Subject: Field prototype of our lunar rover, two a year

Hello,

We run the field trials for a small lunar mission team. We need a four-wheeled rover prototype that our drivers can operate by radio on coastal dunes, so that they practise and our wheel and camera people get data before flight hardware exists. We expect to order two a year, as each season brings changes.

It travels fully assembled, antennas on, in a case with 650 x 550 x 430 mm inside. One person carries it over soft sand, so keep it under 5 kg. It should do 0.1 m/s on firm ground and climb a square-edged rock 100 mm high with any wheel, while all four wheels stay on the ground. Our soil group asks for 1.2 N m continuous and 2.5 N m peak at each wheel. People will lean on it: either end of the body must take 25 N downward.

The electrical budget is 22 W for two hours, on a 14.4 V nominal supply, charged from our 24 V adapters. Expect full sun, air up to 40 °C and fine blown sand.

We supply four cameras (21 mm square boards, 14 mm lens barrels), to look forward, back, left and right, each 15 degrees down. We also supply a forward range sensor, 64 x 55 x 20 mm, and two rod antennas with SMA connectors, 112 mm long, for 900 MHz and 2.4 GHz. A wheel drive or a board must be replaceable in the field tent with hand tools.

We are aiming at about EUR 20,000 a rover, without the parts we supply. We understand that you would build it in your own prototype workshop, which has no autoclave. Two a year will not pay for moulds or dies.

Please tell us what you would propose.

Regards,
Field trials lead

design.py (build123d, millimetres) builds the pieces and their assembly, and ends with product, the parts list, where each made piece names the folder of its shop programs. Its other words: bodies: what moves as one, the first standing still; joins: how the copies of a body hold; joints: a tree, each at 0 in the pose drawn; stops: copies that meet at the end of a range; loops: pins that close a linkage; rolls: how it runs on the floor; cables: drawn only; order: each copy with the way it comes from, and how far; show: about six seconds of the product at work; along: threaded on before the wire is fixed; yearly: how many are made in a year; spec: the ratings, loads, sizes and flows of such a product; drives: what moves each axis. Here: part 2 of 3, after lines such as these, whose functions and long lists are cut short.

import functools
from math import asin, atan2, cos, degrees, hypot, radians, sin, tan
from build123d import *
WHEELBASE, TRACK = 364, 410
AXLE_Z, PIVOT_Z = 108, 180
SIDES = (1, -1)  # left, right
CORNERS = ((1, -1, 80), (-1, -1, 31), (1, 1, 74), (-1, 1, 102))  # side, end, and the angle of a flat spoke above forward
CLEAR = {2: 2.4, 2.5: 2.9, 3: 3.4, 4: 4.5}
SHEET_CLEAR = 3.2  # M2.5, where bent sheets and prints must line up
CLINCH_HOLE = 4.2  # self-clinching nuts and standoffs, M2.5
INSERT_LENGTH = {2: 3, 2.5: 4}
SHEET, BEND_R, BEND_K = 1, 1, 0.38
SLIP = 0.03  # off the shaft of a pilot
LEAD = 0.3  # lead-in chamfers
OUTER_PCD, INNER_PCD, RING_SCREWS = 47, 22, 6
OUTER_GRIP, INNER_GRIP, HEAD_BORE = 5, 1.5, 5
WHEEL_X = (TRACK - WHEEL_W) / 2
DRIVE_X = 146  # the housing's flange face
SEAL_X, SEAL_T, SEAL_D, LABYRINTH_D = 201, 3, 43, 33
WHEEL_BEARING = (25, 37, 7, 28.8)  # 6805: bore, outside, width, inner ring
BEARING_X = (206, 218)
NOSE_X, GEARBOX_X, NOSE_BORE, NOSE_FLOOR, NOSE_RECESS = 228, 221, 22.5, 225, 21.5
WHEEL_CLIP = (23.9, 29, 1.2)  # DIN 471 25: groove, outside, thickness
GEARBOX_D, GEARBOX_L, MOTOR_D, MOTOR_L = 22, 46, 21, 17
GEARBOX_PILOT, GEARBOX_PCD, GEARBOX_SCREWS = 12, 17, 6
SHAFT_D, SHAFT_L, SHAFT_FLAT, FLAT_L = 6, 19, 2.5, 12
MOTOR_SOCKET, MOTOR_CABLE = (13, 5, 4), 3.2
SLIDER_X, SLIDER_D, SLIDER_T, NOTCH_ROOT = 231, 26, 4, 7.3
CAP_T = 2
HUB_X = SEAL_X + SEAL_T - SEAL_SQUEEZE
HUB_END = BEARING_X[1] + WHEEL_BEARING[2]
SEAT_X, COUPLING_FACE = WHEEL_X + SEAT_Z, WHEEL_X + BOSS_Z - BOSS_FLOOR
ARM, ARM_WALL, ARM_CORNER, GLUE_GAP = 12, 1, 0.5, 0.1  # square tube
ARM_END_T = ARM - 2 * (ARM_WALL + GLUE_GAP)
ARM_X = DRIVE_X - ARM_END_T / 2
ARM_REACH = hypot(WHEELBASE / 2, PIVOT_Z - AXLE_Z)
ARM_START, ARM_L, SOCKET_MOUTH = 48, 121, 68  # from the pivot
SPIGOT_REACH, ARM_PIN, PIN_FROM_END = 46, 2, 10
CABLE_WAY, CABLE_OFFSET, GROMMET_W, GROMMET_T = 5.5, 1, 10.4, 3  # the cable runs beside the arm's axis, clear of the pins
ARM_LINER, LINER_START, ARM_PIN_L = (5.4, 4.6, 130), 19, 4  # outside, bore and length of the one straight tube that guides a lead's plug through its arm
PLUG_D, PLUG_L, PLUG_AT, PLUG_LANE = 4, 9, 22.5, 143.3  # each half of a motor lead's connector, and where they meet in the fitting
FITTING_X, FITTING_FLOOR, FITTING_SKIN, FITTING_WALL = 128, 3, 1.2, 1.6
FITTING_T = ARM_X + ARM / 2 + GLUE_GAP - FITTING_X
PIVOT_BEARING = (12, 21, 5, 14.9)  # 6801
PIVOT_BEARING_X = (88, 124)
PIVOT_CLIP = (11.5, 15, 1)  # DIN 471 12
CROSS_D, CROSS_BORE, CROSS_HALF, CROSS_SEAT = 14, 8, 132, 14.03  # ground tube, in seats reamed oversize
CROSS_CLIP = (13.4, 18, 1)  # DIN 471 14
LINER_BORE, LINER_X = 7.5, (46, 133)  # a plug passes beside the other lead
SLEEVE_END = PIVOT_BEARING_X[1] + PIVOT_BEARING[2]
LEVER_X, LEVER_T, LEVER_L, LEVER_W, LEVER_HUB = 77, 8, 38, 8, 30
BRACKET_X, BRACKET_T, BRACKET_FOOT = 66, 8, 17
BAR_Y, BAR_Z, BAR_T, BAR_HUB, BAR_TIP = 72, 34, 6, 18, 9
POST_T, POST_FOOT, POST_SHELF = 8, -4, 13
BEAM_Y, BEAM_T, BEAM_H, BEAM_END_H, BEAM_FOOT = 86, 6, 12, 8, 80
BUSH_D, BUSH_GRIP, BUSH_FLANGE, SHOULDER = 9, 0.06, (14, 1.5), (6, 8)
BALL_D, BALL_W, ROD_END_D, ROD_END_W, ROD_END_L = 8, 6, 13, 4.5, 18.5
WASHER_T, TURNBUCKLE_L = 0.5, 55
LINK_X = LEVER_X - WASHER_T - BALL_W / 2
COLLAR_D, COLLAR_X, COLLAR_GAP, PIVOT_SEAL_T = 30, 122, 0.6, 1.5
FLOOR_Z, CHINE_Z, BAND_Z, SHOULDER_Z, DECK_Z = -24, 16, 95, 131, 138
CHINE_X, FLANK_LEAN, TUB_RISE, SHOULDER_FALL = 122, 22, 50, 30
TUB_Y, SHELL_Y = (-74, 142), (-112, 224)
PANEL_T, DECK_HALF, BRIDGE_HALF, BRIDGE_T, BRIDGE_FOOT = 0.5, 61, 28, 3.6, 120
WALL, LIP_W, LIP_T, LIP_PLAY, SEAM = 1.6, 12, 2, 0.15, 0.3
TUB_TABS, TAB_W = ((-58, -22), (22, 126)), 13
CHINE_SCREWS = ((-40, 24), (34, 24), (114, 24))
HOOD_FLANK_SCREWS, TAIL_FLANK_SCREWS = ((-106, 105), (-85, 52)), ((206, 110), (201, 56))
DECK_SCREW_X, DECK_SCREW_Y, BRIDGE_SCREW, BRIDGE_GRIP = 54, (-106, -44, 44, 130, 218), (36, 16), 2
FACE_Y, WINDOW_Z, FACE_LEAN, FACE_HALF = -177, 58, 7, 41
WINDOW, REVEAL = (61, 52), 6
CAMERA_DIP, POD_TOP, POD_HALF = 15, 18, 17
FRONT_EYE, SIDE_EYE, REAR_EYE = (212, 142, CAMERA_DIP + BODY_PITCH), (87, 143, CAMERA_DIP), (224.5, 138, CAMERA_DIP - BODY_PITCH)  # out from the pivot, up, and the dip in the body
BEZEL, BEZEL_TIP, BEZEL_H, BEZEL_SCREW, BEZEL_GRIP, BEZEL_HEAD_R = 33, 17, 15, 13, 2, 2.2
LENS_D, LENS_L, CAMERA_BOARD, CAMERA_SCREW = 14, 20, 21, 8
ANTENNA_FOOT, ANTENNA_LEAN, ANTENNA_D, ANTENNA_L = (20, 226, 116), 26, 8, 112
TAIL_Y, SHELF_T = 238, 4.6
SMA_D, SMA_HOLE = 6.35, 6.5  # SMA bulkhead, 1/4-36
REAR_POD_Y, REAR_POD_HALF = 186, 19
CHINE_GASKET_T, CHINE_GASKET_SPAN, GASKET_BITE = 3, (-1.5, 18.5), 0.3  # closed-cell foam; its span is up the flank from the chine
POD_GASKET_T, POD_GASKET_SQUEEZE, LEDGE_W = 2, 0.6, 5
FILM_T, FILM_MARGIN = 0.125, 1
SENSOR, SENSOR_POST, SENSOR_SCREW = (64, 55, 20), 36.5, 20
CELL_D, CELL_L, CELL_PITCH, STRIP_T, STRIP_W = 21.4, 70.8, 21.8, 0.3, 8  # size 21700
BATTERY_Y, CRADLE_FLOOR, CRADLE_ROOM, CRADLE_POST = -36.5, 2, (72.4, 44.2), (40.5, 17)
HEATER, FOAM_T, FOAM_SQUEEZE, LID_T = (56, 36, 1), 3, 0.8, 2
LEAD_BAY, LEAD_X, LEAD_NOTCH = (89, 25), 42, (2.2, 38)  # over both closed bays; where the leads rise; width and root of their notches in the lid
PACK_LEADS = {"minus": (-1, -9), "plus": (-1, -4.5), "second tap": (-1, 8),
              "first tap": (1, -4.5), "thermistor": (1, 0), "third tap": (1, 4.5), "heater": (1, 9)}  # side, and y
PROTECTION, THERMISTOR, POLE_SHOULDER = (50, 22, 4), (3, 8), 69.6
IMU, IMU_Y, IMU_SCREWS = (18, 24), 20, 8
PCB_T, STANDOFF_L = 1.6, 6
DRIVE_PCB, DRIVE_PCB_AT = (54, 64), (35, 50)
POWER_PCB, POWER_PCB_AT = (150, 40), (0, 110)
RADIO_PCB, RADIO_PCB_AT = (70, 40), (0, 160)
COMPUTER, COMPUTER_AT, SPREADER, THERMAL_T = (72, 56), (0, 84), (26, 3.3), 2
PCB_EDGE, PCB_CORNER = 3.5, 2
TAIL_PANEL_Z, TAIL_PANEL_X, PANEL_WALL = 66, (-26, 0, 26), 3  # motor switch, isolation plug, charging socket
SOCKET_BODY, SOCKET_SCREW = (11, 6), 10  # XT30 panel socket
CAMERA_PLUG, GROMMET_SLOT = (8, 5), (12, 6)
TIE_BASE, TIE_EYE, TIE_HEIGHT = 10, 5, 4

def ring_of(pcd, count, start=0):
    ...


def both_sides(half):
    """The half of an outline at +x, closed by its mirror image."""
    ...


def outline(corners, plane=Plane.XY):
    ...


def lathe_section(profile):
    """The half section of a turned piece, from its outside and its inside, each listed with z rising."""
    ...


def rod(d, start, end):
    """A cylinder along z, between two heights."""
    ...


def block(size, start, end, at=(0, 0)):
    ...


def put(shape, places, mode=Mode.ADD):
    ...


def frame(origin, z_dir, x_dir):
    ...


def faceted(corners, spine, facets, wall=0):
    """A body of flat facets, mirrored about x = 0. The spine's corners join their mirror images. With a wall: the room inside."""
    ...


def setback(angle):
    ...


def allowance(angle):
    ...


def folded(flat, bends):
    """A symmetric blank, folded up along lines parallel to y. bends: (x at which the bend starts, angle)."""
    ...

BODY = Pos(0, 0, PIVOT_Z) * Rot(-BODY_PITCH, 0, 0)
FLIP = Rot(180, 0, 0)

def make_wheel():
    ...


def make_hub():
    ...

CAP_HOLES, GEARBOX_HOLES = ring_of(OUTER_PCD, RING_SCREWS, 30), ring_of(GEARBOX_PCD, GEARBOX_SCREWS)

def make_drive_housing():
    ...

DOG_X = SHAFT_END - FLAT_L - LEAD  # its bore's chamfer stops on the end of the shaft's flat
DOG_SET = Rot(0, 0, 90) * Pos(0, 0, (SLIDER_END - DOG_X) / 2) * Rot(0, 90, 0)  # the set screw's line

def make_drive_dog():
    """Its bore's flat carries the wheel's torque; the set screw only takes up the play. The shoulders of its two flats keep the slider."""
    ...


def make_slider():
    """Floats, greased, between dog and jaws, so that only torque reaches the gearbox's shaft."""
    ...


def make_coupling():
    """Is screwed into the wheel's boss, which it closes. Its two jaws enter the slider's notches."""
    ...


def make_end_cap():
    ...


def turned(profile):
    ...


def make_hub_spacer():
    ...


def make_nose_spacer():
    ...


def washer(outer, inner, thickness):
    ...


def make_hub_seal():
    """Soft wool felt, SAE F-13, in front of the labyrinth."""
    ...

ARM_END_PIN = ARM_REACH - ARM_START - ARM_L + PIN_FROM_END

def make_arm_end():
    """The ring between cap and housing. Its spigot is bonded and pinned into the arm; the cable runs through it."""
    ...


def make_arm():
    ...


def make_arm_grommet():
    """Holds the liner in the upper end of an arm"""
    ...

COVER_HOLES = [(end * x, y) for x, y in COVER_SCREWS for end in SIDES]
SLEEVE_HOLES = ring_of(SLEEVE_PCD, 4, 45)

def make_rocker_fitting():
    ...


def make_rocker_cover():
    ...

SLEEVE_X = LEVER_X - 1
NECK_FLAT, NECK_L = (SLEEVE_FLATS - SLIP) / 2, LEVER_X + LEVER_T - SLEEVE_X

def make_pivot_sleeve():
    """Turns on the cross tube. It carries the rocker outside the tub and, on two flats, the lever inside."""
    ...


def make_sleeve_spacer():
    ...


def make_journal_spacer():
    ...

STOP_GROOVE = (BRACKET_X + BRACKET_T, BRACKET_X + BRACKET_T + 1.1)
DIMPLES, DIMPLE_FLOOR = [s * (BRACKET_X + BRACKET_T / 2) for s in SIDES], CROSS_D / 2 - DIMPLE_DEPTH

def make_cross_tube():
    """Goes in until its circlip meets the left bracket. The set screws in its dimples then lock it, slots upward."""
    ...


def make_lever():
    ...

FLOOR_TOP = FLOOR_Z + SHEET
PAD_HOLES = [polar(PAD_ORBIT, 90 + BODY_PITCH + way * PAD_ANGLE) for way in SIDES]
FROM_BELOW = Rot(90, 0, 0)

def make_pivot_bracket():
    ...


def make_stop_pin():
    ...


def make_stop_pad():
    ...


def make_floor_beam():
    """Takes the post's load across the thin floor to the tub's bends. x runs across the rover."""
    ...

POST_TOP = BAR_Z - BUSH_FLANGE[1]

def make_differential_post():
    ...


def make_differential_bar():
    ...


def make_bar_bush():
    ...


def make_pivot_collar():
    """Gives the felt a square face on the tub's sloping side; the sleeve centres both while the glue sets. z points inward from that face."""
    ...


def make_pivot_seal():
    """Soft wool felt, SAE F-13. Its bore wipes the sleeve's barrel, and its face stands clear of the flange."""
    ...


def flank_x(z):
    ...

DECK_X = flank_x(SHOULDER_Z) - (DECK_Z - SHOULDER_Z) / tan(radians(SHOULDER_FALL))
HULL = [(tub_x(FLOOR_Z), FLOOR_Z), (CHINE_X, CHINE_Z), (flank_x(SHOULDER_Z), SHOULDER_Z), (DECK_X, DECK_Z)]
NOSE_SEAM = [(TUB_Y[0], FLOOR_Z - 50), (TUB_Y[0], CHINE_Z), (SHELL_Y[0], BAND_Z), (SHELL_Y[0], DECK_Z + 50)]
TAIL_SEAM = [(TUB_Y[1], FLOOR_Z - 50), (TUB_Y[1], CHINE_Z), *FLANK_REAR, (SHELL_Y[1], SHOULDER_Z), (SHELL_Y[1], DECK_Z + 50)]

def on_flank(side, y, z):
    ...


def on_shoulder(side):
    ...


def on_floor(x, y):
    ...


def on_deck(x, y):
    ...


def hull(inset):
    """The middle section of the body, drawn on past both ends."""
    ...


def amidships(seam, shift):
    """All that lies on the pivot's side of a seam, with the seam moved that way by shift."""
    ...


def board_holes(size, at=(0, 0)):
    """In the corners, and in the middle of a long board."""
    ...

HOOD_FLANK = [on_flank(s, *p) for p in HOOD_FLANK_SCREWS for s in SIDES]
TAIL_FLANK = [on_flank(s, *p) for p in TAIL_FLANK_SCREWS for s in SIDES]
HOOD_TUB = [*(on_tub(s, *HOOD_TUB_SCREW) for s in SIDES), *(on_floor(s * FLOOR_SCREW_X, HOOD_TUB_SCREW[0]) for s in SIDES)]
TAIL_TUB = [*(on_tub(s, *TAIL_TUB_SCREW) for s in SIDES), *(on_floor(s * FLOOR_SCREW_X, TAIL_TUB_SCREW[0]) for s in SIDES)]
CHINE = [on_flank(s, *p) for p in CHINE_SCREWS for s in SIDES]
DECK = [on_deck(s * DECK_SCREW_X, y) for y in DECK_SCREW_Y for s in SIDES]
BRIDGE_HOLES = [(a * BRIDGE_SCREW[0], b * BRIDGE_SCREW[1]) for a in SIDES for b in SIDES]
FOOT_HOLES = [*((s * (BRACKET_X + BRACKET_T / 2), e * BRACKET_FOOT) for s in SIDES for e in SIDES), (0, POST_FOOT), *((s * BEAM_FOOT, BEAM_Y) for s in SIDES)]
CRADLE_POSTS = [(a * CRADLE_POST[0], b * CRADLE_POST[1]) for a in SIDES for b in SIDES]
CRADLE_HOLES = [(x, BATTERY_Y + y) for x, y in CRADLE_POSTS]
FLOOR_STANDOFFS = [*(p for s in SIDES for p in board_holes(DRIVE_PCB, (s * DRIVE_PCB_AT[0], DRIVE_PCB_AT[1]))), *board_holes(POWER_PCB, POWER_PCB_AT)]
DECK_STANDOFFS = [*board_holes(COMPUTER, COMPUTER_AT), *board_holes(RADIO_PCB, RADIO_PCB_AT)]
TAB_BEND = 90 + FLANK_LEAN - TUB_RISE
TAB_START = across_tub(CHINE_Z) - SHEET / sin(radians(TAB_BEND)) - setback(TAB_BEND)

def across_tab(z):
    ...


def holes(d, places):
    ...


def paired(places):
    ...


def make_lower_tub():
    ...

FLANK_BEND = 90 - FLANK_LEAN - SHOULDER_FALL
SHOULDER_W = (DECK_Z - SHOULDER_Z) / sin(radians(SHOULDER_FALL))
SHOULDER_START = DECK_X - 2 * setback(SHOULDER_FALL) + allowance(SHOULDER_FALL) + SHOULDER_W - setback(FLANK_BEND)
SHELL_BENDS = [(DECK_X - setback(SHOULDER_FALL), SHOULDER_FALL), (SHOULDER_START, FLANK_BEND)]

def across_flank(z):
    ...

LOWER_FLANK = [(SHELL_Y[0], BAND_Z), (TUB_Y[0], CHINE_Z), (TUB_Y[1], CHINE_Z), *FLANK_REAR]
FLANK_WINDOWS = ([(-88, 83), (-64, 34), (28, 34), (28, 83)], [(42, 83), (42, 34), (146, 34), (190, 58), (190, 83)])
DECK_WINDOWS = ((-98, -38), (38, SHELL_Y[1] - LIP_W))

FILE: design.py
@functools.cache
def shell_blank():
    flat = lambda corners, side=1: [(side * across_flank(z), y) for y, z in corners][::side]
    edge = [(SHELL_Y[0], SHOULDER_Z - 2), *LOWER_FLANK, (SHELL_Y[1], SHOULDER_Z - 2)]
    with BuildSketch() as windows:
        for corners in FLANK_WINDOWS:
            for side in SIDES:
                Polygon(*flat(corners, side), align=None)
        for y0, y1 in DECK_WINDOWS:
            with Locations((0, (y0 + y1) / 2)):
                Rectangle(2 * DECK_SCREW_X - 14, y1 - y0)
        fillet(windows.vertices(), 6)
    with BuildSketch() as blank:
        Polygon(*both_sides(flat(edge)), align=None)
        add(windows.sketch, mode=Mode.SUBTRACT)
        with Locations((0, SHELL_Y[1])):
            Rectangle(2 * REAR_POD_HALF + 2, 40, mode=Mode.SUBTRACT)
        with Locations(paired([(SHOULDER_START + setback(FLANK_BEND) - SHOULDER_W / 2, 0)])):
            SlotOverall(*GROMMET_SLOT, rotation=90, mode=Mode.SUBTRACT)  # the side cameras' plugs pass here
        holes(SHEET_CLEAR, paired([*flat([*CHINE_SCREWS, *HOOD_FLANK_SCREWS, *TAIL_FLANK_SCREWS]), *((DECK_SCREW_X, DECK_SCREW_Y[k]) for k in (0, -1))]))
        holes(CLINCH_HOLE, [*paired([(DECK_SCREW_X, y) for y in DECK_SCREW_Y[1:-1]]), *BRIDGE_HOLES])
    return blank.sketch


def make_upper_shell():
    with BuildPart() as shell:
        add(Pos(0, 0, DECK_Z) * Rot(0, 180, 0) * folded(shell_blank(), SHELL_BENDS))
    return shell.part


PANEL_SCREWS = [*CHINE_SCREWS, HOOD_FLANK_SCREWS[1], TAIL_FLANK_SCREWS[1]]


def make_side_panel():
    """x runs aft, y up the flank."""
    flat = lambda corners: [(y, (z - CHINE_Z) / cos(radians(FLANK_LEAN))) for y, z in corners]
    with BuildPart() as panel:
        with BuildSketch() as blank:
            Polygon(*flat(LOWER_FLANK), align=None)
            fillet(blank.vertices(), 1)
            holes(SHEET_CLEAR, flat(PANEL_SCREWS))
        extrude(amount=PANEL_T)
    return panel.part


def make_chine_gasket():
    """Sticks inside the shell. Its three teeth press on the tub's edge wherever that has no tab, and over the bend reliefs. x runs aft, y up the flank"""
    low, high = CHINE_GASKET_SPAN
    start, end = TUB_Y[0] + LIP_W - GASKET_BITE, TUB_Y[1] - LIP_W + GASKET_BITE
    tab_top = TAB_START + allowance(TAB_BEND) + TAB_W - across_tab(CHINE_Z)
    with BuildPart() as gasket:
        with BuildSketch():
            with Locations(((start + end) / 2, (low + high) / 2)):
                RectangleRounded(end - start, high - low, 0.5)
            with Locations((0, tab_top - GASKET_BITE)):
                for y0, y1 in TUB_TABS:
                    with Locations(((y0 + y1) / 2, 0)):
                        RectangleRounded(y1 - y0 - 2 * GASKET_BITE, 2 * high, 3, align=(Align.CENTER, Align.MAX), mode=Mode.SUBTRACT)
        extrude(amount=CHINE_GASKET_T)
    return gasket.part


LEDGE_Z = DECK_Z - POD_GASKET_T + POD_GASKET_SQUEEZE
LEDGE_HALF, LEDGE_Y = REAR_POD_HALF + LEDGE_W, (REAR_POD_Y - LEDGE_W, DECK_WINDOWS[1][1])


def make_pod_gasket():
    """Lies on the ledge round the rear pod, and closes the rear deck's notch from below"""
    with BuildPart() as gasket:
        with BuildSketch() as blank:
            Polygon(*both_sides([(LEDGE_HALF, LEDGE_Y[0]), (LEDGE_HALF, LEDGE_Y[1] + GASKET_BITE)]), align=None)
            with Locations((0, REAR_POD_Y + GASKET_BITE)):
                Rectangle(2 * (REAR_POD_HALF - 2 * GASKET_BITE), 50, align=(Align.CENTER, Align.MIN), mode=Mode.SUBTRACT)
            fillet(blank.vertices(), 0.5)
        extrude(amount=POD_GASKET_T)
    return gasket.part


def deck(y0, y1, standoffs=()):
    with BuildPart() as plate:
        with BuildSketch() as blank:
            Polygon(*both_sides([(DECK_HALF, y0), (DECK_HALF, y1)]), align=None)
            if y1 > REAR_POD_Y:
                with Locations((0, REAR_POD_Y - 1)):
                    Rectangle(2 * REAR_POD_HALF + 1, 50, align=(Align.CENTER, Align.MIN), mode=Mode.SUBTRACT)
            fillet(blank.vertices(), 1)
            holes(SHEET_CLEAR, paired([(DECK_SCREW_X, y) for y in DECK_SCREW_Y if y0 < y < y1]))
            if standoffs:
                holes(CLINCH_HOLE, standoffs)
        extrude(amount=SHEET)
    return plate.part


def make_front_deck():
    return deck(SHELL_Y[0], -BRIDGE_HALF - SEAM)


def make_rear_deck():
    return deck(BRIDGE_HALF + SEAM, SHELL_Y[1], DECK_STANDOFFS)


def make_radiator_film():
    """A second-surface mirror on the rear deck: it takes in a tenth of the sunlight, and radiates the computer's heat with an emissivity of 0.8."""
    half, y0, y1 = DECK_HALF - FILM_MARGIN, BRIDGE_HALF + SEAM + FILM_MARGIN, SHELL_Y[1] - FILM_MARGIN
    with BuildPart() as film:
        with BuildSketch() as blank:
            Polygon(*both_sides([(half, y0), (half, y1)]), align=None)
            with Locations((0, REAR_POD_Y - 1 - FILM_MARGIN)):
                Rectangle(2 * (REAR_POD_HALF + FILM_MARGIN) + 1, 50, align=(Align.CENTER, Align.MIN), mode=Mode.SUBTRACT)
            fillet(blank.vertices(), 1)
            holes(5.5, paired([(DECK_SCREW_X, y) for y in DECK_SCREW_Y if y > y0]))  # round the screws' heads
        extrude(amount=FILM_T)
    return film.part


# ---------------------------------------------------------------- camera pods
def eye(at, heading):
    """A bezel's seat: z along the line of sight, y up."""
    return Rot(0, 0, heading) * Pos(0, -at[0], at[1]) * Rot(90 + at[2], 0, 0)


EYES = [eye(FRONT_EYE, 0), eye(SIDE_EYE, 90), eye(SIDE_EYE, -90), eye(REAR_EYE, 180)]
BEZEL_HOLES = [(a * BEZEL_SCREW, b * BEZEL_SCREW) for a in SIDES for b in SIDES]
CAMERA_HOLES = [(s * CAMERA_SCREW, -s * CAMERA_SCREW) for s in SIDES]


def pod(at, heading, foot, crown, back, wall=0):
    """A wedge behind a camera. foot: half width and height of its face's lower edge; crown: depth of its top; back: half width, reach and height where its slope ends."""
    on_face = lambda half, z: (half, -at[0] - (z - at[1]) * tan(radians(at[2])), z)
    top = on_face(POD_HALF, at[1] + POD_TOP)
    corners = {"foot": on_face(*foot), "top": top, "crown": (POD_HALF - 0.5, top[1] + crown, top[2]), "back": (back[0], -back[1], back[2]), "heel": (back[0], -back[1], foot[1])}
    return Rot(0, 0, heading) * faceted(corners, list(corners), [("foot", "top", "crown", "back", "heel")], wall)


def insert_bosses(places, d=2.5, boss=8):
    """Bosses for heat-set inserts, down from each place."""
    depth = INSERT_LENGTH[d] + 1.6
    put(rod(boss, 0, -depth), places)
    put(rod(d + 1, 0, -depth - 1), places, Mode.SUBTRACT)


def camera_seat(place):
    put(Solid.make_box(CAMERA_BOARD + 1, CAMERA_BOARD + 1, 6, Plane((-(CAMERA_BOARD + 1) / 2, -(CAMERA_BOARD + 1) / 2, -5))), [place], Mode.SUBTRACT)
    insert_bosses([place * Pos(*p) for p in BEZEL_HOLES], 2, 6)


def make_camera_bezel():
    with BuildPart() as bezel:
        for size, z in ((BEZEL, 0), (BEZEL, BEZEL_GRIP), (BEZEL_TIP, BEZEL_H)):
            with BuildSketch(Plane.XY.offset(z)):
                Rectangle(size, size)
        loft(ruled=True)
        Hole(LENS_D / 2 + 0.2)
        with BuildSketch(Plane.XY.offset(BEZEL_GRIP)):  # the screws' seats run out at the corners
            with PolarLocations(0, 4), Locations((BEZEL_SCREW - BEZEL_HEAD_R, BEZEL_SCREW - BEZEL_HEAD_R)):
                RectangleRounded(BEZEL / 2, BEZEL / 2, BEZEL_HEAD_R, align=Align.MIN)
        extrude(amount=BEZEL_H, mode=Mode.SUBTRACT)
        with Locations(BEZEL_HOLES):
            Hole(CLEAR[2] / 2)
        put(rod(3, 0, INSERT_LENGTH[2] + 1.5), [Pos(*p) for p in CAMERA_HOLES], Mode.SUBTRACT)
    return bezel.part


def make_camera_bridge():
    """One half, with its pod; the two meet in a seam on the middle plane."""
    shape = dict(foot=(23, 116), crown=7, back=(22, 48, DECK_Z + BRIDGE_T - 1))
    with BuildPart() as bridge:
        extrude(outline(both_sides([(BRIDGE_HALF, DECK_Z), (BRIDGE_HALF, DECK_Z + SHEET), (BRIDGE_HALF - 6, DECK_Z + BRIDGE_T)]), Plane.YZ), DECK_HALF, both=True)
        split(bisect_by=Plane.YZ.offset(SEAM))
        add(pod(SIDE_EYE, 90, **shape))
        add(pod(SIDE_EYE, 90, **shape, wall=WALL), mode=Mode.SUBTRACT)
        extrude(outline(both_sides([(x + SEAM, z) for x, z in HULL]), Plane.XZ), 2 * BRIDGE_HALF, both=True, mode=Mode.SUBTRACT)  # it bears on the deck only
        split(bisect_by=Plane.XY.offset(BRIDGE_FOOT))
        camera_seat(EYES[1])
        with Locations([(*p, DECK_Z + BRIDGE_T) for p in BRIDGE_HOLES[:2]]):
            CounterBoreHole(SHEET_CLEAR / 2, 2.7, BRIDGE_T - BRIDGE_GRIP)
    return bridge.part


# ---------------------------------------------------------------- nose and tail
def face_y(z):
    return FACE_Y - (z - WINDOW_Z) * tan(radians(FACE_LEAN))


def seam_corners(seam):
    """The corners that an end shares with the sheets, and their copies further amidships."""
    corners = {"floor": (HULL[0][0], seam[0][0], FLOOR_Z), "shoulder": (HULL[2][0], seam[-1][0], SHOULDER_Z), "deck": (DECK_X, seam[-1][0], DECK_Z)}
    corners |= {name: (flank_x(z), y, z) for name, (y, z) in zip(("chine", "flank", "band"), seam[1:]) if z <= BAND_Z}
    return corners | {f"inner {name}": (x, seam[0][0] / 2, z) for name, (x, z) in zip(("floor", "chine", "shoulder", "deck"), HULL)}


INNER_FACETS = [("deck", "shoulder", "inner shoulder", "inner deck"), ("chine", "floor", "inner floor", "inner chine"),
                ("inner deck", "inner shoulder", "inner chine", "inner floor")]
NOSE = seam_corners(NOSE_SEAM) | {
    "roof": (40, -204, 109), "brow": (48, -195, 100), "face top": (FACE_HALF, face_y(91), 91), "face low": (FACE_HALF, face_y(26), 26),
    "face foot": (FACE_HALF, face_y(14), 14), "lip": (FACE_HALF, -178, 3), "under lip": (FACE_HALF, -175, -5), "chin": (58, -148, FLOOR_Z),
    "visor top": (50, -168, 88), "visor low": (54, -158, 46), "temple": (60, -173, 95), "cheek": (77, -151, 47), "shelf": (88, -142, 31),
    "step": (91, -140, 25), "side lip": (96, -141, 15), "jaw": (97, -141, -11), "side chin": (82, -125, FLOOR_Z),
    "ear top": (79, -134, 83), "ear low": (93, -129, 49), "notch": (101, -120, 54), "skirt": (118, -77, -12)}
NOSE_SPINE = ["inner deck", "deck", "roof", "brow", "face top", "face low", "face foot", "lip", "under lip", "chin", "side chin", "floor", "inner floor"]
NOSE_FACETS = [*INNER_FACETS, ("inner shoulder", "shoulder", "flank", "chine", "inner chine"),
               ("roof", "deck", "shoulder"), ("roof", "shoulder", "temple", "brow"), ("shoulder", "flank", "ear top", "temple"),
               ("brow", "temple", "visor top", "face top"), ("face top", "visor top", "visor low", "face low"), ("visor top", "temple", "cheek", "visor low"),
               ("temple", "ear top", "ear low", "cheek"), ("ear top", "flank", "notch", "ear low"), ("flank", "chine", "notch"),
               ("face low", "visor low", "cheek", "shelf"), ("face foot", "face low", "shelf", "step"), ("lip", "face foot", "step", "side lip"),
               ("under lip", "lip", "side lip", "jaw"), ("chin", "under lip", "jaw", "side chin"), ("ear low", "notch", "chine", "side lip", "step", "shelf", "cheek"),
               ("jaw", "side lip", "chine", "skirt"), ("side chin", "jaw", "skirt", "floor"), ("skirt", "chine", "floor")]


def shelf_z(y):
    return ANTENNA_FOOT[2] - (y - ANTENNA_FOOT[1]) * tan(radians(ANTENNA_LEAN))


TAIL = seam_corners(TAIL_SEAM) | {"shelf root": (46, 217, shelf_z(217)), "shelf edge": (46, TAIL_Y, shelf_z(TAIL_Y)), "transom": (72, TAIL_Y, 34),
                                  "quarter": (92, 226, 10), "ramp": (76, 196, FLOOR_Z)}
TAIL_SPINE = ["inner deck", "deck", "shelf root", "shelf edge", "transom", "quarter", "ramp", "floor", "inner floor"]
TAIL_FACETS = [*INNER_FACETS, ("inner shoulder", "shoulder", "band", "flank", "chine", "inner chine"),
               ("shelf root", "deck", "shoulder", "band", "shelf edge"), ("shelf edge", "band", "flank", "transom"), ("flank", "chine", "quarter", "transom"),
               ("quarter", "chine", "floor", "ramp")]
FACE = Pos(0, FACE_Y, WINDOW_Z) * Rot(90 + FACE_LEAN, 0, 0)
SENSOR_BACK = FACE * Pos(0, 0, -REVEAL - SENSOR[2]) * Rot(0, 180, 0)
ANTENNAS = [Pos(s * ANTENNA_FOOT[0], *ANTENNA_FOOT[1:]) * Rot(-ANTENNA_LEAN, 0, 0) for s in SIDES]
TAIL_PANEL = [frame((x, TAIL_Y, TAIL_PANEL_Z), (0, 1, 0), (0, 0, 1)) for x in TAIL_PANEL_X]
SOCKET_SCREWS = [TAIL_PANEL[1] * Pos(s * SOCKET_SCREW, 0) for s in SIDES]
UNDER_SHEET = Pos(0, 0, -SHEET)
HOOD_INSERTS = [p * UNDER_SHEET for p in (*HOOD_FLANK, *HOOD_TUB, *DECK[:2])]
TAIL_INSERTS = [p * UNDER_SHEET for p in (*TAIL_FLANK, *TAIL_TUB, *DECK[-2:])]


def end_shell(mesh, seam):
    """Adds a faceted end of the body, with the lip that lies under the sheets."""
    add(faceted(*mesh))
    add(faceted(*mesh, WALL) - (amidships(seam, -3) - hull(SHEET + LIP_PLAY + LIP_T)), mode=Mode.SUBTRACT)
    add(amidships(seam, -SEAM) - hull(SHEET + LIP_PLAY), mode=Mode.SUBTRACT)
    add(amidships(seam, LIP_W), mode=Mode.SUBTRACT)


def make_nose_hood():
    shape = dict(foot=(25, 108.5), crown=8, back=(21, 158, 122))
    mesh = (NOSE, NOSE_SPINE, NOSE_FACETS)
    with BuildPart() as hood:
        end_shell(mesh, NOSE_SEAM)
        add(pod(FRONT_EYE, 0, **shape) - faceted(*mesh, WALL / 2))
        add(pod(FRONT_EYE, 0, **shape, wall=WALL), mode=Mode.SUBTRACT)
        camera_seat(EYES[0])
        with BuildSketch(Plane(FACE).offset(-1)):
            Rectangle(SENSOR[0] + 2, SENSOR[1] + 2)
        extrude(amount=1 - REVEAL)
        with BuildSketch(Plane(FACE).offset(1)):
            Rectangle(*WINDOW)
        extrude(amount=-REVEAL - 2, mode=Mode.SUBTRACT)
        posts = [SENSOR_BACK * Pos(s * SENSOR_POST, 0) for s in SIDES]
        put(rod(7, 0, 1 - REVEAL - SENSOR[2]), posts)
        put(rod(3.5, 0, -6), posts, Mode.SUBTRACT)
        insert_bosses(HOOD_INSERTS)
    return hood.part


def make_tail():
    shape = dict(foot=(REAR_POD_HALF, 116), crown=14, back=(REAR_POD_HALF, REAR_POD_Y, DECK_Z + SHEET))
    mesh = (TAIL, TAIL_SPINE, TAIL_FACETS)
    with BuildPart() as tail:
        end_shell(mesh, TAIL_SEAM)
        add(pod(REAR_EYE, 180, **shape) - (faceted(*mesh, WALL / 2) & hull(SHEET + LIP_PLAY + LIP_T)))
        ledge = outline(both_sides([(LEDGE_HALF, LEDGE_Y[0]), (LEDGE_HALF, LEDGE_Y[1] + 1)]), Plane.XY.offset(LEDGE_Z))
        extrude(ledge, LEDGE_Z - (DECK_Z - SHEET - LIP_PLAY - LIP_T), dir=(0, 0, -1))  # for the pod's gasket
        add(pod(REAR_EYE, 180, **shape, wall=WALL), mode=Mode.SUBTRACT)
        camera_seat(EYES[3])
        insert_bosses(TAIL_INSERTS)
        add(ANTENNAS[0] * block((4 * ANTENNA_FOOT[0], 26), -SHELF_T, 0, (-ANTENNA_FOOT[0], 3)) & faceted(*mesh, WALL / 2))  # thick under the antennas
        put(rod(SMA_HOLE, 1, -SHELF_T), ANTENNAS, Mode.SUBTRACT)
        with BuildSketch(Plane(TAIL_PANEL[1]).offset(-1)):
            Rectangle(30, 2 * TAIL_PANEL_X[2] + 18)
        extrude(amount=1 - PANEL_WALL)
        insert_bosses(SOCKET_SCREWS, 2, 6)
        for place, d in ((TAIL_PANEL[0], 6.2), (TAIL_PANEL[2], 8.2)):
            put(rod(d, 1, -5), [place], Mode.SUBTRACT)
        with BuildSketch(Plane(TAIL_PANEL[1])):
            Rectangle(SOCKET_BODY[0] + 0.4, SOCKET_BODY[1] + 0.4)
        extrude(amount=-5, mode=Mode.SUBTRACT)
    return tail.part


# ================================================================ battery, boards and their mounts
CELL_Z = (CRADLE_FLOOR + CELL_D / 2, CRADLE_FLOOR + 1.5 * CELL_D + HEATER[2])
CELLS_TOP = CELL_Z[1] + CELL_D / 2
CRADLE_H = CELLS_TOP + FOAM_T - FOAM_SQUEEZE


@functools.cache
def cradle_outline():
    with BuildSketch() as box:
        for length, width in (CRADLE_ROOM, LEAD_BAY):
            Rectangle(length + 2 * WALL, width + 2 * WALL)
        with Locations(CRADLE_POSTS):
            Circle(4)
    return box.sketch


def make_battery_cradle():
    """Closed all round: tabs and strips face into two bays, in which the leads rise to the lid."""
    with BuildPart() as cradle:
        extrude(cradle_outline(), CRADLE_H, dir=(0, 0, 1))
        with BuildSketch(Plane.XY.offset(CRADLE_FLOOR)):
            Rectangle(*CRADLE_ROOM)
            Rectangle(*LEAD_BAY)
        extrude(amount=CRADLE_H, mode=Mode.SUBTRACT)
        for start in (0, CRADLE_H - 6.5):
            put(rod(3.5, start, start + 6.5), [Pos(*p) for p in CRADLE_POSTS], Mode.SUBTRACT)
    return cradle.part


def make_battery_clamp():
    """Covers cells and bays. No screw passes its notches."""
    width, root = LEAD_NOTCH
    with BuildPart() as clamp:
        with BuildSketch():
            add(cradle_outline())
            holes(CLEAR[2.5], CRADLE_POSTS)
            with Locations([(side * (root + 10), y) for side, y in PACK_LEADS.values()]):
                SlotOverall(20, width, mode=Mode.SUBTRACT)
        extrude(amount=LID_T)
    return clamp.part


def plate(size, thickness, corner=1, drilled=(), d=CLEAR[2.5]):
    with BuildPart() as piece:
        with BuildSketch():
            RectangleRounded(*size, corner)
            if drilled:
                holes(d, drilled)
        extrude(amount=thickness)
    return piece.part


def make_battery_pad():
    return plate((HEATER[0], HEATER[1]), FOAM_T)


def make_cell_strip():
    return plate((CELL_PITCH + STRIP_W, STRIP_W), STRIP_T)


def make_terminal_tab():
    return plate((STRIP_W + 4, STRIP_W), STRIP_T)


def make_thermal_pad():
    return plate((SPREADER[0], SPREADER[0]), THERMAL_T)


SENSOR_BRACKET_T = 1.5


def make_sensor_bracket():
    return plate((2 * SENSOR_POST + 8, 18), SENSOR_BRACKET_T, 3, paired([(SENSOR_POST, 0), (SENSOR_SCREW, 0)]))


def board(size):
    return plate(size, PCB_T, PCB_CORNER, board_holes(size), 2.7)


def make_drive_board():
    return board(DRIVE_PCB)


def make_power_board():
    return board(POWER_PCB)


def make_radio_board():
    return board(RADIO_PCB)


# Where the keyed sockets stand on their boards.
DRIVE_SOCKETS = {"motor A": (-12.5, -21), "motor B": (12.5, -21), "bus": (0, 26)}
POWER_SOCKETS = {"right drive": (-35, -13), "battery": (-14, -13), "left drive": (35, -13), "heater": (48, -13),
                 "radio": (-44, 13), "switch": (-27, 13), "isolation": (-11, 13), "computer": (30, 13), "charger": (47, 13)}
RADIO_SOCKETS = {"data": (0, -15), "power": (19, -15), "900 MHz": (20, 15), "2.4 GHz": (-20, 7)}


# ================================================================ bought parts
def hexagon(flats, start, end):
    return Solid.extrude(outline(ring_of(flats / cos(radians(30)), 6), Plane.XY.offset(start)), (0, 0, end - start))


def cap_screw(d, length):
    head, key = {2: (3.8, 1.5), 2.5: (4.5, 2), 3: (5.5, 2.5)}[d]
    with BuildPart() as screw:
        revolve(lathe_section(([(d, -length, 0.12 * d), (d, 0), (head, 0), (head, d, 0.1 * d)], [(0, -length), (0, d)])), Axis.Z)
        add(hexagon(key, 0.45 * d, d), mode=Mode.SUBTRACT)
    return screw.part


def button_screw(d, length):
    head, high, key = {2.5: (4.7, 1.4, 1.5), 3: (5.7, 1.65, 2)}[d]
    crown = [(head, 0.15 * high), (0.9 * head, 0.4 * high), (0.42 * head, high)]
    with BuildPart() as screw:
        revolve(lathe_section(([(d, -length, 0.12 * d), (d, 0), (head, 0), *crown], [(0, -length), (0, high)])), Axis.Z)
        add(hexagon(key, 0.4 * high, high), mode=Mode.SUBTRACT)
    return screw.part


def set_screw(d, length):
    with BuildPart() as screw:
        revolve(lathe_section(([(d, -length, 0.12 * d), (d, 0)], [(0, -length), (0, 0)])), Axis.Z)
        add(hexagon(d / 2, -1.5, 0), mode=Mode.SUBTRACT)
    return screw.part


def nut(d, flats, high):
    with BuildPart() as piece:
        add(hexagon(flats, 0, high))
        Hole(d / 2)
    return piece.part


def bush(*outside, bore):
    return turned((list(outside), [(bore, outside[0][1]), (bore, outside[-1][1])]))


def spring_pin(length):
    """As it sits in its hole; it is sold 0.35 larger."""
    return bush((ARM_PIN, 0, 0.2), (ARM_PIN, length, 0.2), bore=0.6 * ARM_PIN)


def heat_set_insert(d):
    return bush((d + 1, -INSERT_LENGTH[d]), (d + 1, 0), bore=d)


def inner_ring(bearing):
    return bush((bearing[3], 0), (bearing[3], bearing[2]), bore=bearing[0])


def outer_ring(bearing):
    _, outer, width, inner = bearing
    race = outer - 0.3 * (outer - bearing[0])
    return turned(([(outer, 0), (outer, width)], [(race, 0), (race, 0.3), (inner + 0.1, 0.3), (inner + 0.1, width - 0.3), (race, width - 0.3), (race, width)]))


def circlip(groove, outer, thickness):
    with BuildPart() as clip:
        with BuildSketch():
            Circle(outer / 2)
            Circle(groove / 2, mode=Mode.SUBTRACT)
            Rectangle(outer, 0.12 * groove, align=(Align.MIN, Align.CENTER), mode=Mode.SUBTRACT)
        extrude(amount=thickness)
    return clip.part


def gearmotor():
    back = -GEARBOX_L - MOTOR_L
    with BuildPart() as case:
        add([rod(GEARBOX_D, -GEARBOX_L, 0), rod(GEARBOX_PILOT - SLIP, 0, 2), rod(MOTOR_D, back, -GEARBOX_L), block(MOTOR_SOCKET[:2], back - MOTOR_SOCKET[2], back)])
        add(rod(SHAFT_D + 0.06, -8.1, 2), mode=Mode.SUBTRACT)
        put(rod(2, -5, 0), [Pos(*p) for p in GEARBOX_HOLES], Mode.SUBTRACT)
    return case.part


def gearmotor_shaft():
    with BuildPart() as shaft:
        add(rod(SHAFT_D - 0.02, -8, SHAFT_L))
        add(block((SHAFT_D, 2), SHAFT_L - FLAT_L, SHAFT_L, (0, SHAFT_FLAT + 1)), mode=Mode.SUBTRACT)
    return shaft.part


def lead_plug():
    with BuildPart() as plug:
        add([bush((PLUG_D, -PLUG_L, LEAD), (PLUG_D, 0), bore=0), rod(PLUG_D - 1, 0, 3)])
        add(block((PLUG_D, 1), 0, 3, (0, PLUG_D / 2 - 0.4)), mode=Mode.SUBTRACT)  # the flat that keys it
    return plug.part


def lead_socket():
    with BuildPart() as socket:
        add(bush((PLUG_D, 0), (PLUG_D, PLUG_L, LEAD), bore=0))
        add(lead_plug(), mode=Mode.SUBTRACT)
    return socket.part


def rod_end():
    with BuildPart() as end:
        Cylinder(ROD_END_D / 2, ROD_END_W)
        put(rod(5.4, 5, ROD_END_L), [Rot(0, 90, 0)])
        Sphere(BALL_D / 2 + 0.03, mode=Mode.SUBTRACT)
        put(rod(3, 8, ROD_END_L), [Rot(0, 90, 0)], Mode.SUBTRACT)
    return end.part


def rod_end_ball():
    with BuildPart() as ball:
        Sphere(BALL_D / 2)
        Box(BALL_D + 1, BALL_D + 1, BALL_W, mode=Mode.INTERSECT)
        Hole(3.05 / 2)
    return ball.part


def turnbuckle():
    with BuildPart() as link:
        add([rod(3, -TURNBUCKLE_L / 2, TURNBUCKLE_L / 2), hexagon(4, -3, 3)])
    return link.part


def shoulder_screw():
    d, length = SHOULDER[0] - 0.04, SHOULDER[1]
    with BuildPart() as screw:
        revolve(lathe_section(([(5, -9.5, 0.5), (5, 0), (d, 0), (d, length), (10, length), (10, length + 4.5, 0.5)], [(0, -9.5), (0, length + 4.5)])), Axis.Z)
        add(hexagon(3, length + 2, length + 4.5), mode=Mode.SUBTRACT)
    return screw.part


def camera():
    with BuildPart() as module:
        add([block((CAMERA_BOARD, CAMERA_BOARD), -PCB_T, 0), block(CAMERA_PLUG, -PCB_T - 3, -PCB_T, (0, -2))])
        revolve(lathe_section(([(LENS_D, 0), (LENS_D, LENS_L, 0.5)], [(0, 0), (0, LENS_L - 0.6), (5, LENS_L - 0.9), (8, LENS_L - 1.6), (11, LENS_L)])), Axis.Z)
        put(rod(2.2, -PCB_T, 0), [Pos(*p) for p in CAMERA_HOLES], Mode.SUBTRACT)
    return module.part


def range_sensor():
    with BuildPart() as sensor:
        add([block(SENSOR[:2], -SENSOR[2], 0), Pos(0, 14, 0) * rod(15, 0, 3)])
        add(Pos(0, 14, 0) * rod(11, 1.5, 3), mode=Mode.SUBTRACT)
        with Locations([(s * 5, -15, 0) for s in SIDES]):  # the emitters
            Sphere(3.5)
        put(rod(2.5, -SENSOR[2], 6 - SENSOR[2]), [Pos(s * SENSOR_SCREW, 0) for s in SIDES], Mode.SUBTRACT)
    return sensor.part


def computer():
    with BuildPart() as unit:
        add([board(COMPUTER), block((SPREADER[0], SPREADER[0]), PCB_T, PCB_T + SPREADER[1])])
        add([block(CAMERA_PLUG, -5, 0, at) for at in COMPUTER_SOCKETS.values()])
    return unit.part


COMPUTER_SOCKETS = {"front": (-5, -23), "range": (5, -23), "left": (24, -13), "right": (-24, -13), "rear": (0, 23), "radio": (-14, 23), "bus": (18, 8), "inertial": (-18, 8)}


def inertial_unit():
    with BuildPart() as unit:
        add([plate(IMU, PCB_T, 1, [(0, s * IMU_SCREWS) for s in SIDES], 2.7), block((14, 8), PCB_T, PCB_T + 4)])
    return unit.part


def antenna():
    with BuildPart() as whip:
        add(rod(ANTENNA_D, 0, ANTENNA_L))
        fillet(whip.edges().sort_by(Axis.Z)[-1], 2)
        add(rod(SMA_D, 0, 7), mode=Mode.SUBTRACT)
    return whip.part


def antenna_jack():
    with BuildPart() as jack:
        add([hexagon(8, 0, 2), rod(SMA_D, -7, 8), rod(4, -12, -7)])
    return jack.part


def tie_mount():
    with BuildPart() as mount:
        add([block((TIE_BASE, TIE_BASE), 0, 1), block((TIE_EYE + 2, 3), 1, TIE_HEIGHT + TIE_EYE / 2 + 1)])
        put(rod(TIE_EYE, -2, 2), [Pos(0, 0, TIE_HEIGHT) * FROM_BELOW], Mode.SUBTRACT)
    return mount.part


def grommet():
    with BuildPart() as ring:
        for more, start, end in ((2, -SHEET - 1.5, -SHEET), (0, -SHEET, 0), (2, 0, 1.5)):
            with BuildSketch(Plane.XY.offset(start)):
                SlotOverall(GROMMET_SLOT[0] + more, GROMMET_SLOT[1] + more)
            extrude(amount=end - start)
        Hole(1)
    return ring.part


def toggle_switch():
    with BuildPart() as switch:
        add([block((13, 8), -13, -3), block((10, 0.8), -18, -13), rod(6, -3, 5), rod(3, 5, 14.7)])
    return switch.part


def isolation_socket():
    with BuildPart() as socket:
        add([plate((2 * SOCKET_SCREW + 6, 9), 2, 2, [(s * SOCKET_SCREW, 0) for s in SIDES], 2.2), block(SOCKET_BODY, -12, 0)])
        add(block((SOCKET_BODY[0] - 2, SOCKET_BODY[1] - 2), -4, 2), mode=Mode.SUBTRACT)
    return socket.part


def isolation_plug():
    with BuildPart() as plug:
        add([block((SOCKET_BODY[0] - 1.96, SOCKET_BODY[1] - 1.96), -4, 2), block(SOCKET_BODY, 2, 12)])
    return plug.part


# ================================================================ places of the copies
def outward(side, y, z, x_dir):
    """On the middle plane, with z pointing out along an axle."""
    return frame((0, y, z), (side, 0, 0), x_dir)


def within(frames, *places):
    return [f * p for f in frames for p in places]


def out(x):
    return Pos(0, 0, x)


def in_body(places, then=Location()):
    return [BODY * p * then for p in places]


WHEELS = [outward(s, end * WHEELBASE / 2, AXLE_Z, (0, -cos(radians(turn)), sin(radians(turn)))) for s, end, turn in CORNERS]
DOGS = within(WHEELS, Rot(0, 0, 90))
DRIVES = [outward(s, end * WHEELBASE / 2, AXLE_Z, (0, -end * WHEELBASE / 2, PIVOT_Z - AXLE_Z)) for s, end, _ in CORNERS]
PIVOTS = [outward(s, 0, PIVOT_Z, (0, s, 0)) for s in SIDES]
UPRIGHT = frame((0, 0, 0), (1, 0, 0), (0, 1, 0))  # a flat piece that stands fore and aft
BRACKETS = [BODY * Pos(s * (BRACKET_X + BRACKET_T / 2) - BRACKET_T / 2, 0, 0) * UPRIGHT for s in SIDES]
PADS = [BODY * frame((s * (BRACKET_X + BRACKET_T), *p), (s, 0, 0), (0, 1, 0)) for s in SIDES for p in PAD_HOLES]
BAR = BODY * Pos(0, BAR_Y, BAR_Z)
LEVER_BALLS = within(PIVOTS, Pos(0, LEVER_L, LINK_X) * FLIP)
BAR_BALLS = [BAR * Pos(s * LINK_X, 0, BAR_T + WASHER_T + BALL_W / 2) for s in SIDES]
LINK_WAY = BAR_BALLS[0].position - LEVER_BALLS[0].position
LINKS = [frame(ball.position, (1, 0, 0), LINK_WAY) for ball in LEVER_BALLS]
BAR_ENDS = within(LINKS, Pos(LINK_WAY.length, 0, 0) * Rot(0, 0, 180) * Rot(90, 0, 0))
LINK_NUT = Pos(ROD_END_L, 0, 0) * Rot(0, 90, 0)
BALLS = [*LEVER_BALLS, *BAR_BALLS]
BATTERY = BODY * Pos(0, BATTERY_Y, FLOOR_TOP)
CELL_ENDS = [(-1, 0, 1), (1, 0, -1), (1, 1, 1), (-1, 1, -1)]  # in series: fore or aft, row, and the side of the plus pole
CELLS = [BATTERY * frame((-plus * CELL_L / 2, end * CELL_PITCH / 2, CELL_Z[row]), (plus, 0, 0), (0, 1, 0)) for end, row, plus in CELL_ENDS]
STRIPS = [BATTERY * frame(at, (side, 0, 0), along) for side, at, along in (
    (1, (CELL_L / 2, 0, CELL_Z[0]), (0, 1, 0)), (-1, (-CELL_L / 2, CELL_PITCH / 2, sum(CELL_Z) / 2), (0, 0, 1)), (1, (CELL_L / 2, 0, CELL_Z[1]), (0, 1, 0)))]
TERMINALS = [BATTERY * frame((-CELL_L / 2, 2 - CELL_PITCH / 2, z), (-1, 0, 0), (0, 1, 0)) for z in CELL_Z]
PROTECTION_AT = BATTERY * out(CRADLE_H + LID_T)
VALLEY_Z = CELL_Z[1] + ((CELL_D + THERMISTOR[0]) ** 2 - CELL_PITCH ** 2) ** 0.5 / 2  # between the upper cells

TIES = [BODY * Pos(0, 0, DECK_Z - SHEET) * Rot(0, 180, 0), BODY * frame((-POST_T / 2, BAR_Y, POST_TOP - 9.5), (-1, 0, 0), (0, 0, 1)),
        BODY * frame((BRACKET_X, 0, FLOOR_TOP + 5.5), (-1, 0, 0), (0, 0, 1))]
ON_STANDOFFS = FLOOR_Z + STANDOFF_L
UNDER_STANDOFFS = DECK_Z + SHEET - STANDOFF_L
DRIVE_BOARDS = [BODY * Pos(s * DRIVE_PCB_AT[0], DRIVE_PCB_AT[1], ON_STANDOFFS) for s in SIDES]
POWER_BOARD = BODY * Pos(*POWER_PCB_AT, ON_STANDOFFS)
RADIO_BOARD = BODY * Pos(*RADIO_PCB_AT, UNDER_STANDOFFS) * Rot(0, 180, 0)
COMPUTER_BOARD = BODY * Pos(*COMPUTER_AT, UNDER_STANDOFFS - PCB_T)
IMU_AT = BODY * Pos(0, IMU_Y, POST_SHELF)
SENSOR_AT = BODY * FACE * out(-REVEAL)
SENSOR_POSTS = [SENSOR_BACK * Pos(s * SENSOR_POST, 0) for s in SIDES]
OVER_PANEL = out(PANEL_T)
BEZEL_SEATS = in_body(within(EYES, *(Pos(*p) for p in BEZEL_HOLES)))
CAMERA_SEATS = in_body(within(EYES, *(Pos(*p) * FLIP for p in CAMERA_HOLES)))
ARM_PINS = within(DRIVES, Pos(ARM_END_PIN, 0, ARM_X + ARM / 2 - ARM_PIN_L))
SOCKET_PINS = within(DRIVES, Pos(ARM_REACH - ARM_START - PIN_FROM_END, 0, FITTING_X))
ARM_GROMMETS = within(DRIVES, Pos(ARM_REACH - ARM_START - GROMMET_T, 0, ARM_X) * Rot(0, 90, 0))
LEAD_PLUGS = within(DRIVES, Pos(ARM_REACH - PLUG_AT, 0, PLUG_LANE) * Rot(0, 90, 0))
CHINE_GASKETS = in_body([on_flank(1, 0, CHINE_Z) * out(-SHEET - CHINE_GASKET_T), on_flank(-1, 0, CHINE_Z) * UNDER_SHEET * Rot(0, 180, 0)])
SHELL_SCREWS = in_body([*HOOD_FLANK[:2], *TAIL_FLANK[:2], *(p * OVER_PANEL for p in (*HOOD_FLANK[2:], *TAIL_FLANK[2:], *CHINE))])
BOARD_SCREWS = in_body([*(Pos(*p, ON_STANDOFFS + PCB_T) for p in FLOOR_STANDOFFS), *(Pos(*p, UNDER_STANDOFFS - PCB_T) * FLIP for p in DECK_STANDOFFS)])
CLINCH_NUTS = in_body([*(p * UNDER_SHEET for p in CHINE), *DECK[2:-2], *(on_deck(*p) for p in BRIDGE_HOLES)], UNDER_SHEET * FLIP)
INSERTS = [*in_body([*HOOD_INSERTS, *SENSOR_POSTS, *TAIL_INSERTS]), *within([BATTERY], *(Pos(*p) * end for end in (FLIP, out(CRADLE_H)) for p in CRADLE_POSTS))]

if __name__ == "__main__":
    def at(places, piece):
        return [place * piece for place in places]

    small_screw, sheet_screw, tiny_screw = button_screw(2.5, 6), button_screw(2.5, 5), cap_screw(2, 5)
    assembly = Compound(children=[
        BODY * make_lower_tub(),  # Lower tub-1
        BODY * make_upper_shell(),  # Upper shell-1
        BODY * make_nose_hood(),  # Nose hood-1
        BODY * make_tail(),  # Tail-1
        *at(in_body([Location(), Rot(0, 0, 180)]), make_camera_bridge()),  # Camera bridge
        BODY * out(DECK_Z) * make_front_deck(),  # Front deck-1
        BODY * out(DECK_Z) * make_rear_deck(),  # Rear deck-1
        *at(in_body([on_flank(1, 0, CHINE_Z), on_flank(-1, 0, CHINE_Z) * OVER_PANEL * Rot(0, 180, 0)]), make_side_panel()),  # Side panel
        BODY * out(DECK_Z + SHEET) * make_radiator_film(),  # Radiator film-1
        *at(CHINE_GASKETS, make_chine_gasket()),  # Chine gasket
        BODY * out(LEDGE_Z) * make_pod_gasket(),  # Pod gasket-1
        *at(in_body(EYES), make_camera_bezel()),  # Camera bezel
        *at(in_body(EYES), camera()),  # Camera
        SENSOR_AT * range_sensor(),  # Range sensor-1
        BODY * SENSOR_BACK * make_sensor_bracket(),  # Sensor bracket-1
        *at(in_body(ANTENNAS, out(2)), antenna()),  # Antenna
        *at(in_body(ANTENNAS), antenna_jack()),  # Antenna jack
        *at(in_body(ANTENNAS, out(-SHELF_T) * FLIP), nut(SMA_D, 8, 2)),  # Jack nut
        BODY * TAIL_PANEL[0] * toggle_switch(),  # Motor switch-1
        BODY * TAIL_PANEL[0] * nut(6, 8, 2),  # Switch nut-1
        BODY * TAIL_PANEL[1] * isolation_socket(),  # Isolation socket-1
        BODY * TAIL_PANEL[1] * isolation_plug(),  # Isolation plug-1
        BODY * TAIL_PANEL[2] * bush((6.5, -13), (6.5, -8), (8, -8), (8, 0), (10, 0), (10, 2), bore=5.6),  # Charging socket-1
        BODY * TAIL_PANEL[2] * out(-PANEL_WALL) * FLIP * nut(8, 13, 4),  # Socket nut-1
        *at(within(WHEELS, out(WHEEL_X)), make_wheel()),  # Wheel
        *at(within(WHEELS, out(HUB_X)), make_hub()),  # Hub
        *at(within(WHEELS, out(SLIDER_X)), make_coupling()),  # Coupling
        *at(within(WHEELS, out(SLIDER_X)), make_slider()),  # Slider
        *at(within(DOGS, out(DOG_X)), make_drive_dog()),  # Drive dog
        *at(within(WHEELS, out(BEARING_X[0] + WHEEL_BEARING[2])), make_hub_spacer()),  # Hub spacer
        *at(within(WHEELS, *map(out, BEARING_X)), outer_ring(WHEEL_BEARING)),  # Wheel bearing outer
        *at(within(DOGS, out(GEARBOX_X)), gearmotor_shaft()),  # Gearmotor shaft
        *at(within(WHEELS, *(Pos(*p, SEAT_X + OUTER_GRIP) for p in ring_of(OUTER_PCD, RING_SCREWS))), cap_screw(2.5, 10)),  # Hub screw
        *at(within(WHEELS, *(Pos(*p, COUPLING_FACE + INNER_GRIP) for p in ring_of(INNER_PCD, RING_SCREWS))), cap_screw(2.5, 5)),  # Coupling screw
        *at(within(DOGS, out(DOG_X) * DOG_SET * out(SHAFT_FLAT + 5)), set_screw(3, 5)),  # Shaft set screw
        *at(within(DRIVES, out(DRIVE_X)), make_drive_housing()),  # Drive housing
        *at(within(DRIVES, out(GEARBOX_X)), gearmotor()),  # Gearmotor
        *at(within(DRIVES, *(Pos(*p, NOSE_FLOOR) for p in GEARBOX_HOLES)), cap_screw(2, 8)),  # Gearmotor screw
        *at(within(DRIVES, *map(out, BEARING_X)), inner_ring(WHEEL_BEARING)),  # Wheel bearing inner
        *at(within(DRIVES, out(BEARING_X[0] + WHEEL_BEARING[2])), make_nose_spacer()),  # Nose spacer
        *at(within(DRIVES, out(HUB_END + 0.05)), circlip(*WHEEL_CLIP)),  # Wheel circlip
        *at(within(DRIVES, out(SEAL_X)), make_hub_seal()),  # Hub seal
        *at(within(DRIVES, out(DRIVE_X - ARM_END_T)), make_end_cap()),  # End cap
        *at(within(DRIVES, *(Pos(*p, DRIVE_X - ARM_END_T - CAP_T) * FLIP for p in CAP_HOLES)), button_screw(2.5, 16)),  # Cap screw
        *at(within(DRIVES, out(DRIVE_X - ARM_END_T)), make_arm_end()),  # Arm end
        *at(within(DRIVES, Pos(ARM_REACH - ARM_START, 0, ARM_X) * Rot(0, 0, 180)), make_arm()),  # Arm
        *at(ARM_GROMMETS, make_arm_grommet()),  # Arm grommet
        *at(within(DRIVES, Pos(LINER_START, 0, ARM_X - CABLE_OFFSET) * Rot(0, 90, 0)), washer(*ARM_LINER)),  # Arm liner
        *at(LEAD_PLUGS, lead_plug()),  # Lead plug
        *at(LEAD_PLUGS, lead_socket()),  # Lead socket
        *at(ARM_PINS, spring_pin(ARM_PIN_L)),  # Arm pin
        *at(SOCKET_PINS, spring_pin(8)),  # Socket pin
        *at(within(PIVOTS, out(FITTING_X)), make_rocker_fitting()),  # Rocker fitting
        *at(within(PIVOTS, out(FITTING_X + FITTING_T)), make_rocker_cover()),  # Rocker cover
        *at(within(PIVOTS, *(Pos(*p, FITTING_X + FITTING_T + SHEET) for p in COVER_HOLES)), small_screw),  # Cover screw
        *at(within(PIVOTS, *(Pos(*p, FITTING_X + FITTING_FLOOR) for p in SLEEVE_HOLES)), cap_screw(2.5, 6)),  # Rocker screw
        *at(within(PIVOTS, out(SLEEVE_X)), make_pivot_sleeve()),  # Pivot sleeve
        *at(within(PIVOTS, *map(out, PIVOT_BEARING_X)), outer_ring(PIVOT_BEARING)),  # Pivot bearing outer
        *at(within(PIVOTS, *map(out, PIVOT_BEARING_X)), inner_ring(PIVOT_BEARING)),  # Pivot bearing inner
        *at(within(PIVOTS, out(PIVOT_BEARING_X[0] + PIVOT_BEARING[2])), make_sleeve_spacer()),  # Sleeve spacer
        *at(within(PIVOTS, out(PIVOT_BEARING_X[0] + PIVOT_BEARING[2])), make_journal_spacer()),  # Journal spacer
        *at(within(PIVOTS, out(SLEEVE_END + 0.05)), circlip(*PIVOT_CLIP)),  # Pivot circlip
        *at(within(PIVOTS, out(LEVER_X)), make_lever()),  # Lever
        *at([*within(PIVOTS, Pos(NECK_FLAT + 6, 0, LEVER_X + LEVER_T / 2) * Rot(0, 90, 0)),
             *within(BRACKETS, Pos(0, DIMPLE_FLOOR + 6, BRACKET_T / 2) * FROM_BELOW * FLIP)], set_screw(4, 6)),  # Pivot set screw
        BODY * UPRIGHT * make_cross_tube(),  # Cross tube-1
        BODY * UPRIGHT * out(STOP_GROOVE[0]) * circlip(*CROSS_CLIP),  # Tube circlip-1
        *at(within(PIVOTS, Location()), bush(*((CROSS_BORE - 0.04, x) for x in LINER_X), bore=LINER_BORE)),  # Tube liner
        *at(BRACKETS, make_pivot_bracket()),  # Pivot bracket
        *at(PADS, make_stop_pad()),  # Stop pad
        *at(PADS, make_stop_pin()),  # Stop pin
        *at([BODY * frame((s * COLLAR_X, 0, 0), (-s, 0, 0), (0, -s, 0)) for s in SIDES], make_pivot_collar()),  # Pivot collar
        *at(within(PIVOTS, out(COLLAR_X)), make_pivot_seal()),  # Pivot seal
        BODY * Pos(-POST_T / 2, 0, 0) * UPRIGHT * make_differential_post(),  # Differential post-1
        BODY * Pos(0, BEAM_Y + BEAM_T / 2, FLOOR_TOP) * FROM_BELOW * make_floor_beam(),  # Floor beam-1
        *at(in_body(on_floor(*p) for p in FOOT_HOLES), button_screw(3, 8)),  # Foot screw
        BODY * on_floor(0, BEAM_Y) * button_screw(3, 20),  # Beam screw-1
        BAR * make_differential_bar(),  # Differential bar-1
        BAR * out(-BUSH_FLANGE[1]) * make_bar_bush(),  # Bar bush-1
        BAR * out(-BUSH_FLANGE[1]) * shoulder_screw(),  # Shoulder screw-1
        *at(LINKS, rod_end()),  # Rod end
        *at(LEVER_BALLS, rod_end_ball()),  # Rod end ball
        *at(BAR_ENDS, rod_end()),  # Left-hand rod end
        *at(BAR_BALLS, rod_end_ball()),  # Left-hand rod end ball
        *at(within(BALLS, out(-BALL_W / 2 - WASHER_T)), washer(7, 3.2, WASHER_T)),  # Ball washer
        *at(within(BALLS, out(BALL_W / 2)), cap_screw(3, 12)),  # Ball screw
        *at(within(LINKS, Pos(LINK_WAY.length / 2, 0, 0) * Rot(0, 90, 0)), turnbuckle()),  # Turnbuckle
        *at(within(LINKS, LINK_NUT), nut(3, 5.5, 2.4)),  # Link nut
        *at(within(BAR_ENDS, LINK_NUT), nut(3, 5.5, 2.4)),  # Left-hand link nut
        BATTERY * make_battery_cradle(),  # Battery cradle-1
        BATTERY * out(CRADLE_H) * make_battery_clamp(),  # Battery clamp-1
        BATTERY * out(CRADLE_H - FOAM_T) * make_battery_pad(),  # Battery pad-1
        *at(CELLS, bush((CELL_D, 0, 0.4), (CELL_D, POLE_SHOULDER, 0.4), (6.6, POLE_SHOULDER), (6.6, CELL_L), bore=0)),  # Cell
        *at(within(CELLS, out(POLE_SHOULDER)), washer(20.5, 8, 0.5)),  # Pole washer
        BATTERY * Pos(0, 0, VALLEY_Z) * Rot(0, 90, 0) * bush((THERMISTOR[0], 0, 0.5), (*THERMISTOR, 0.5), bore=0),  # Thermistor-1
        *at(STRIPS, make_cell_strip()),  # Cell strip
        *at(TERMINALS, make_terminal_tab()),  # Terminal tab
        BATTERY * out(CRADLE_FLOOR + CELL_D) * block(HEATER[:2], 0, HEATER[2]),  # Battery heater-1
        PROTECTION_AT * block(PROTECTION[:2], 0, PROTECTION[2]),  # Protection board-1
        *at([*in_body(on_floor(*p) for p in CRADLE_HOLES), *within([PROTECTION_AT], *(Pos(*p) for p in CRADLE_POSTS))], small_screw),  # Battery screw
        *at(TIES, tie_mount()),  # Tie mount
        *at(in_body(map(on_shoulder, SIDES)), grommet()),  # Shell grommet
        *at(DRIVE_BOARDS, make_drive_board()),  # Drive board
        POWER_BOARD * make_power_board(),  # Power board-1
        RADIO_BOARD * make_radio_board(),  # Radio board-1
        COMPUTER_BOARD * computer(),  # Computer-1
        COMPUTER_BOARD * out(PCB_T + SPREADER[1]) * make_thermal_pad(),  # Thermal pad-1
        IMU_AT * inertial_unit(),  # Inertial unit-1
        *at([*BOARD_SCREWS, *within([IMU_AT], *(Pos(0, s * IMU_SCREWS, PCB_T) for s in SIDES))], small_screw),  # Board screw
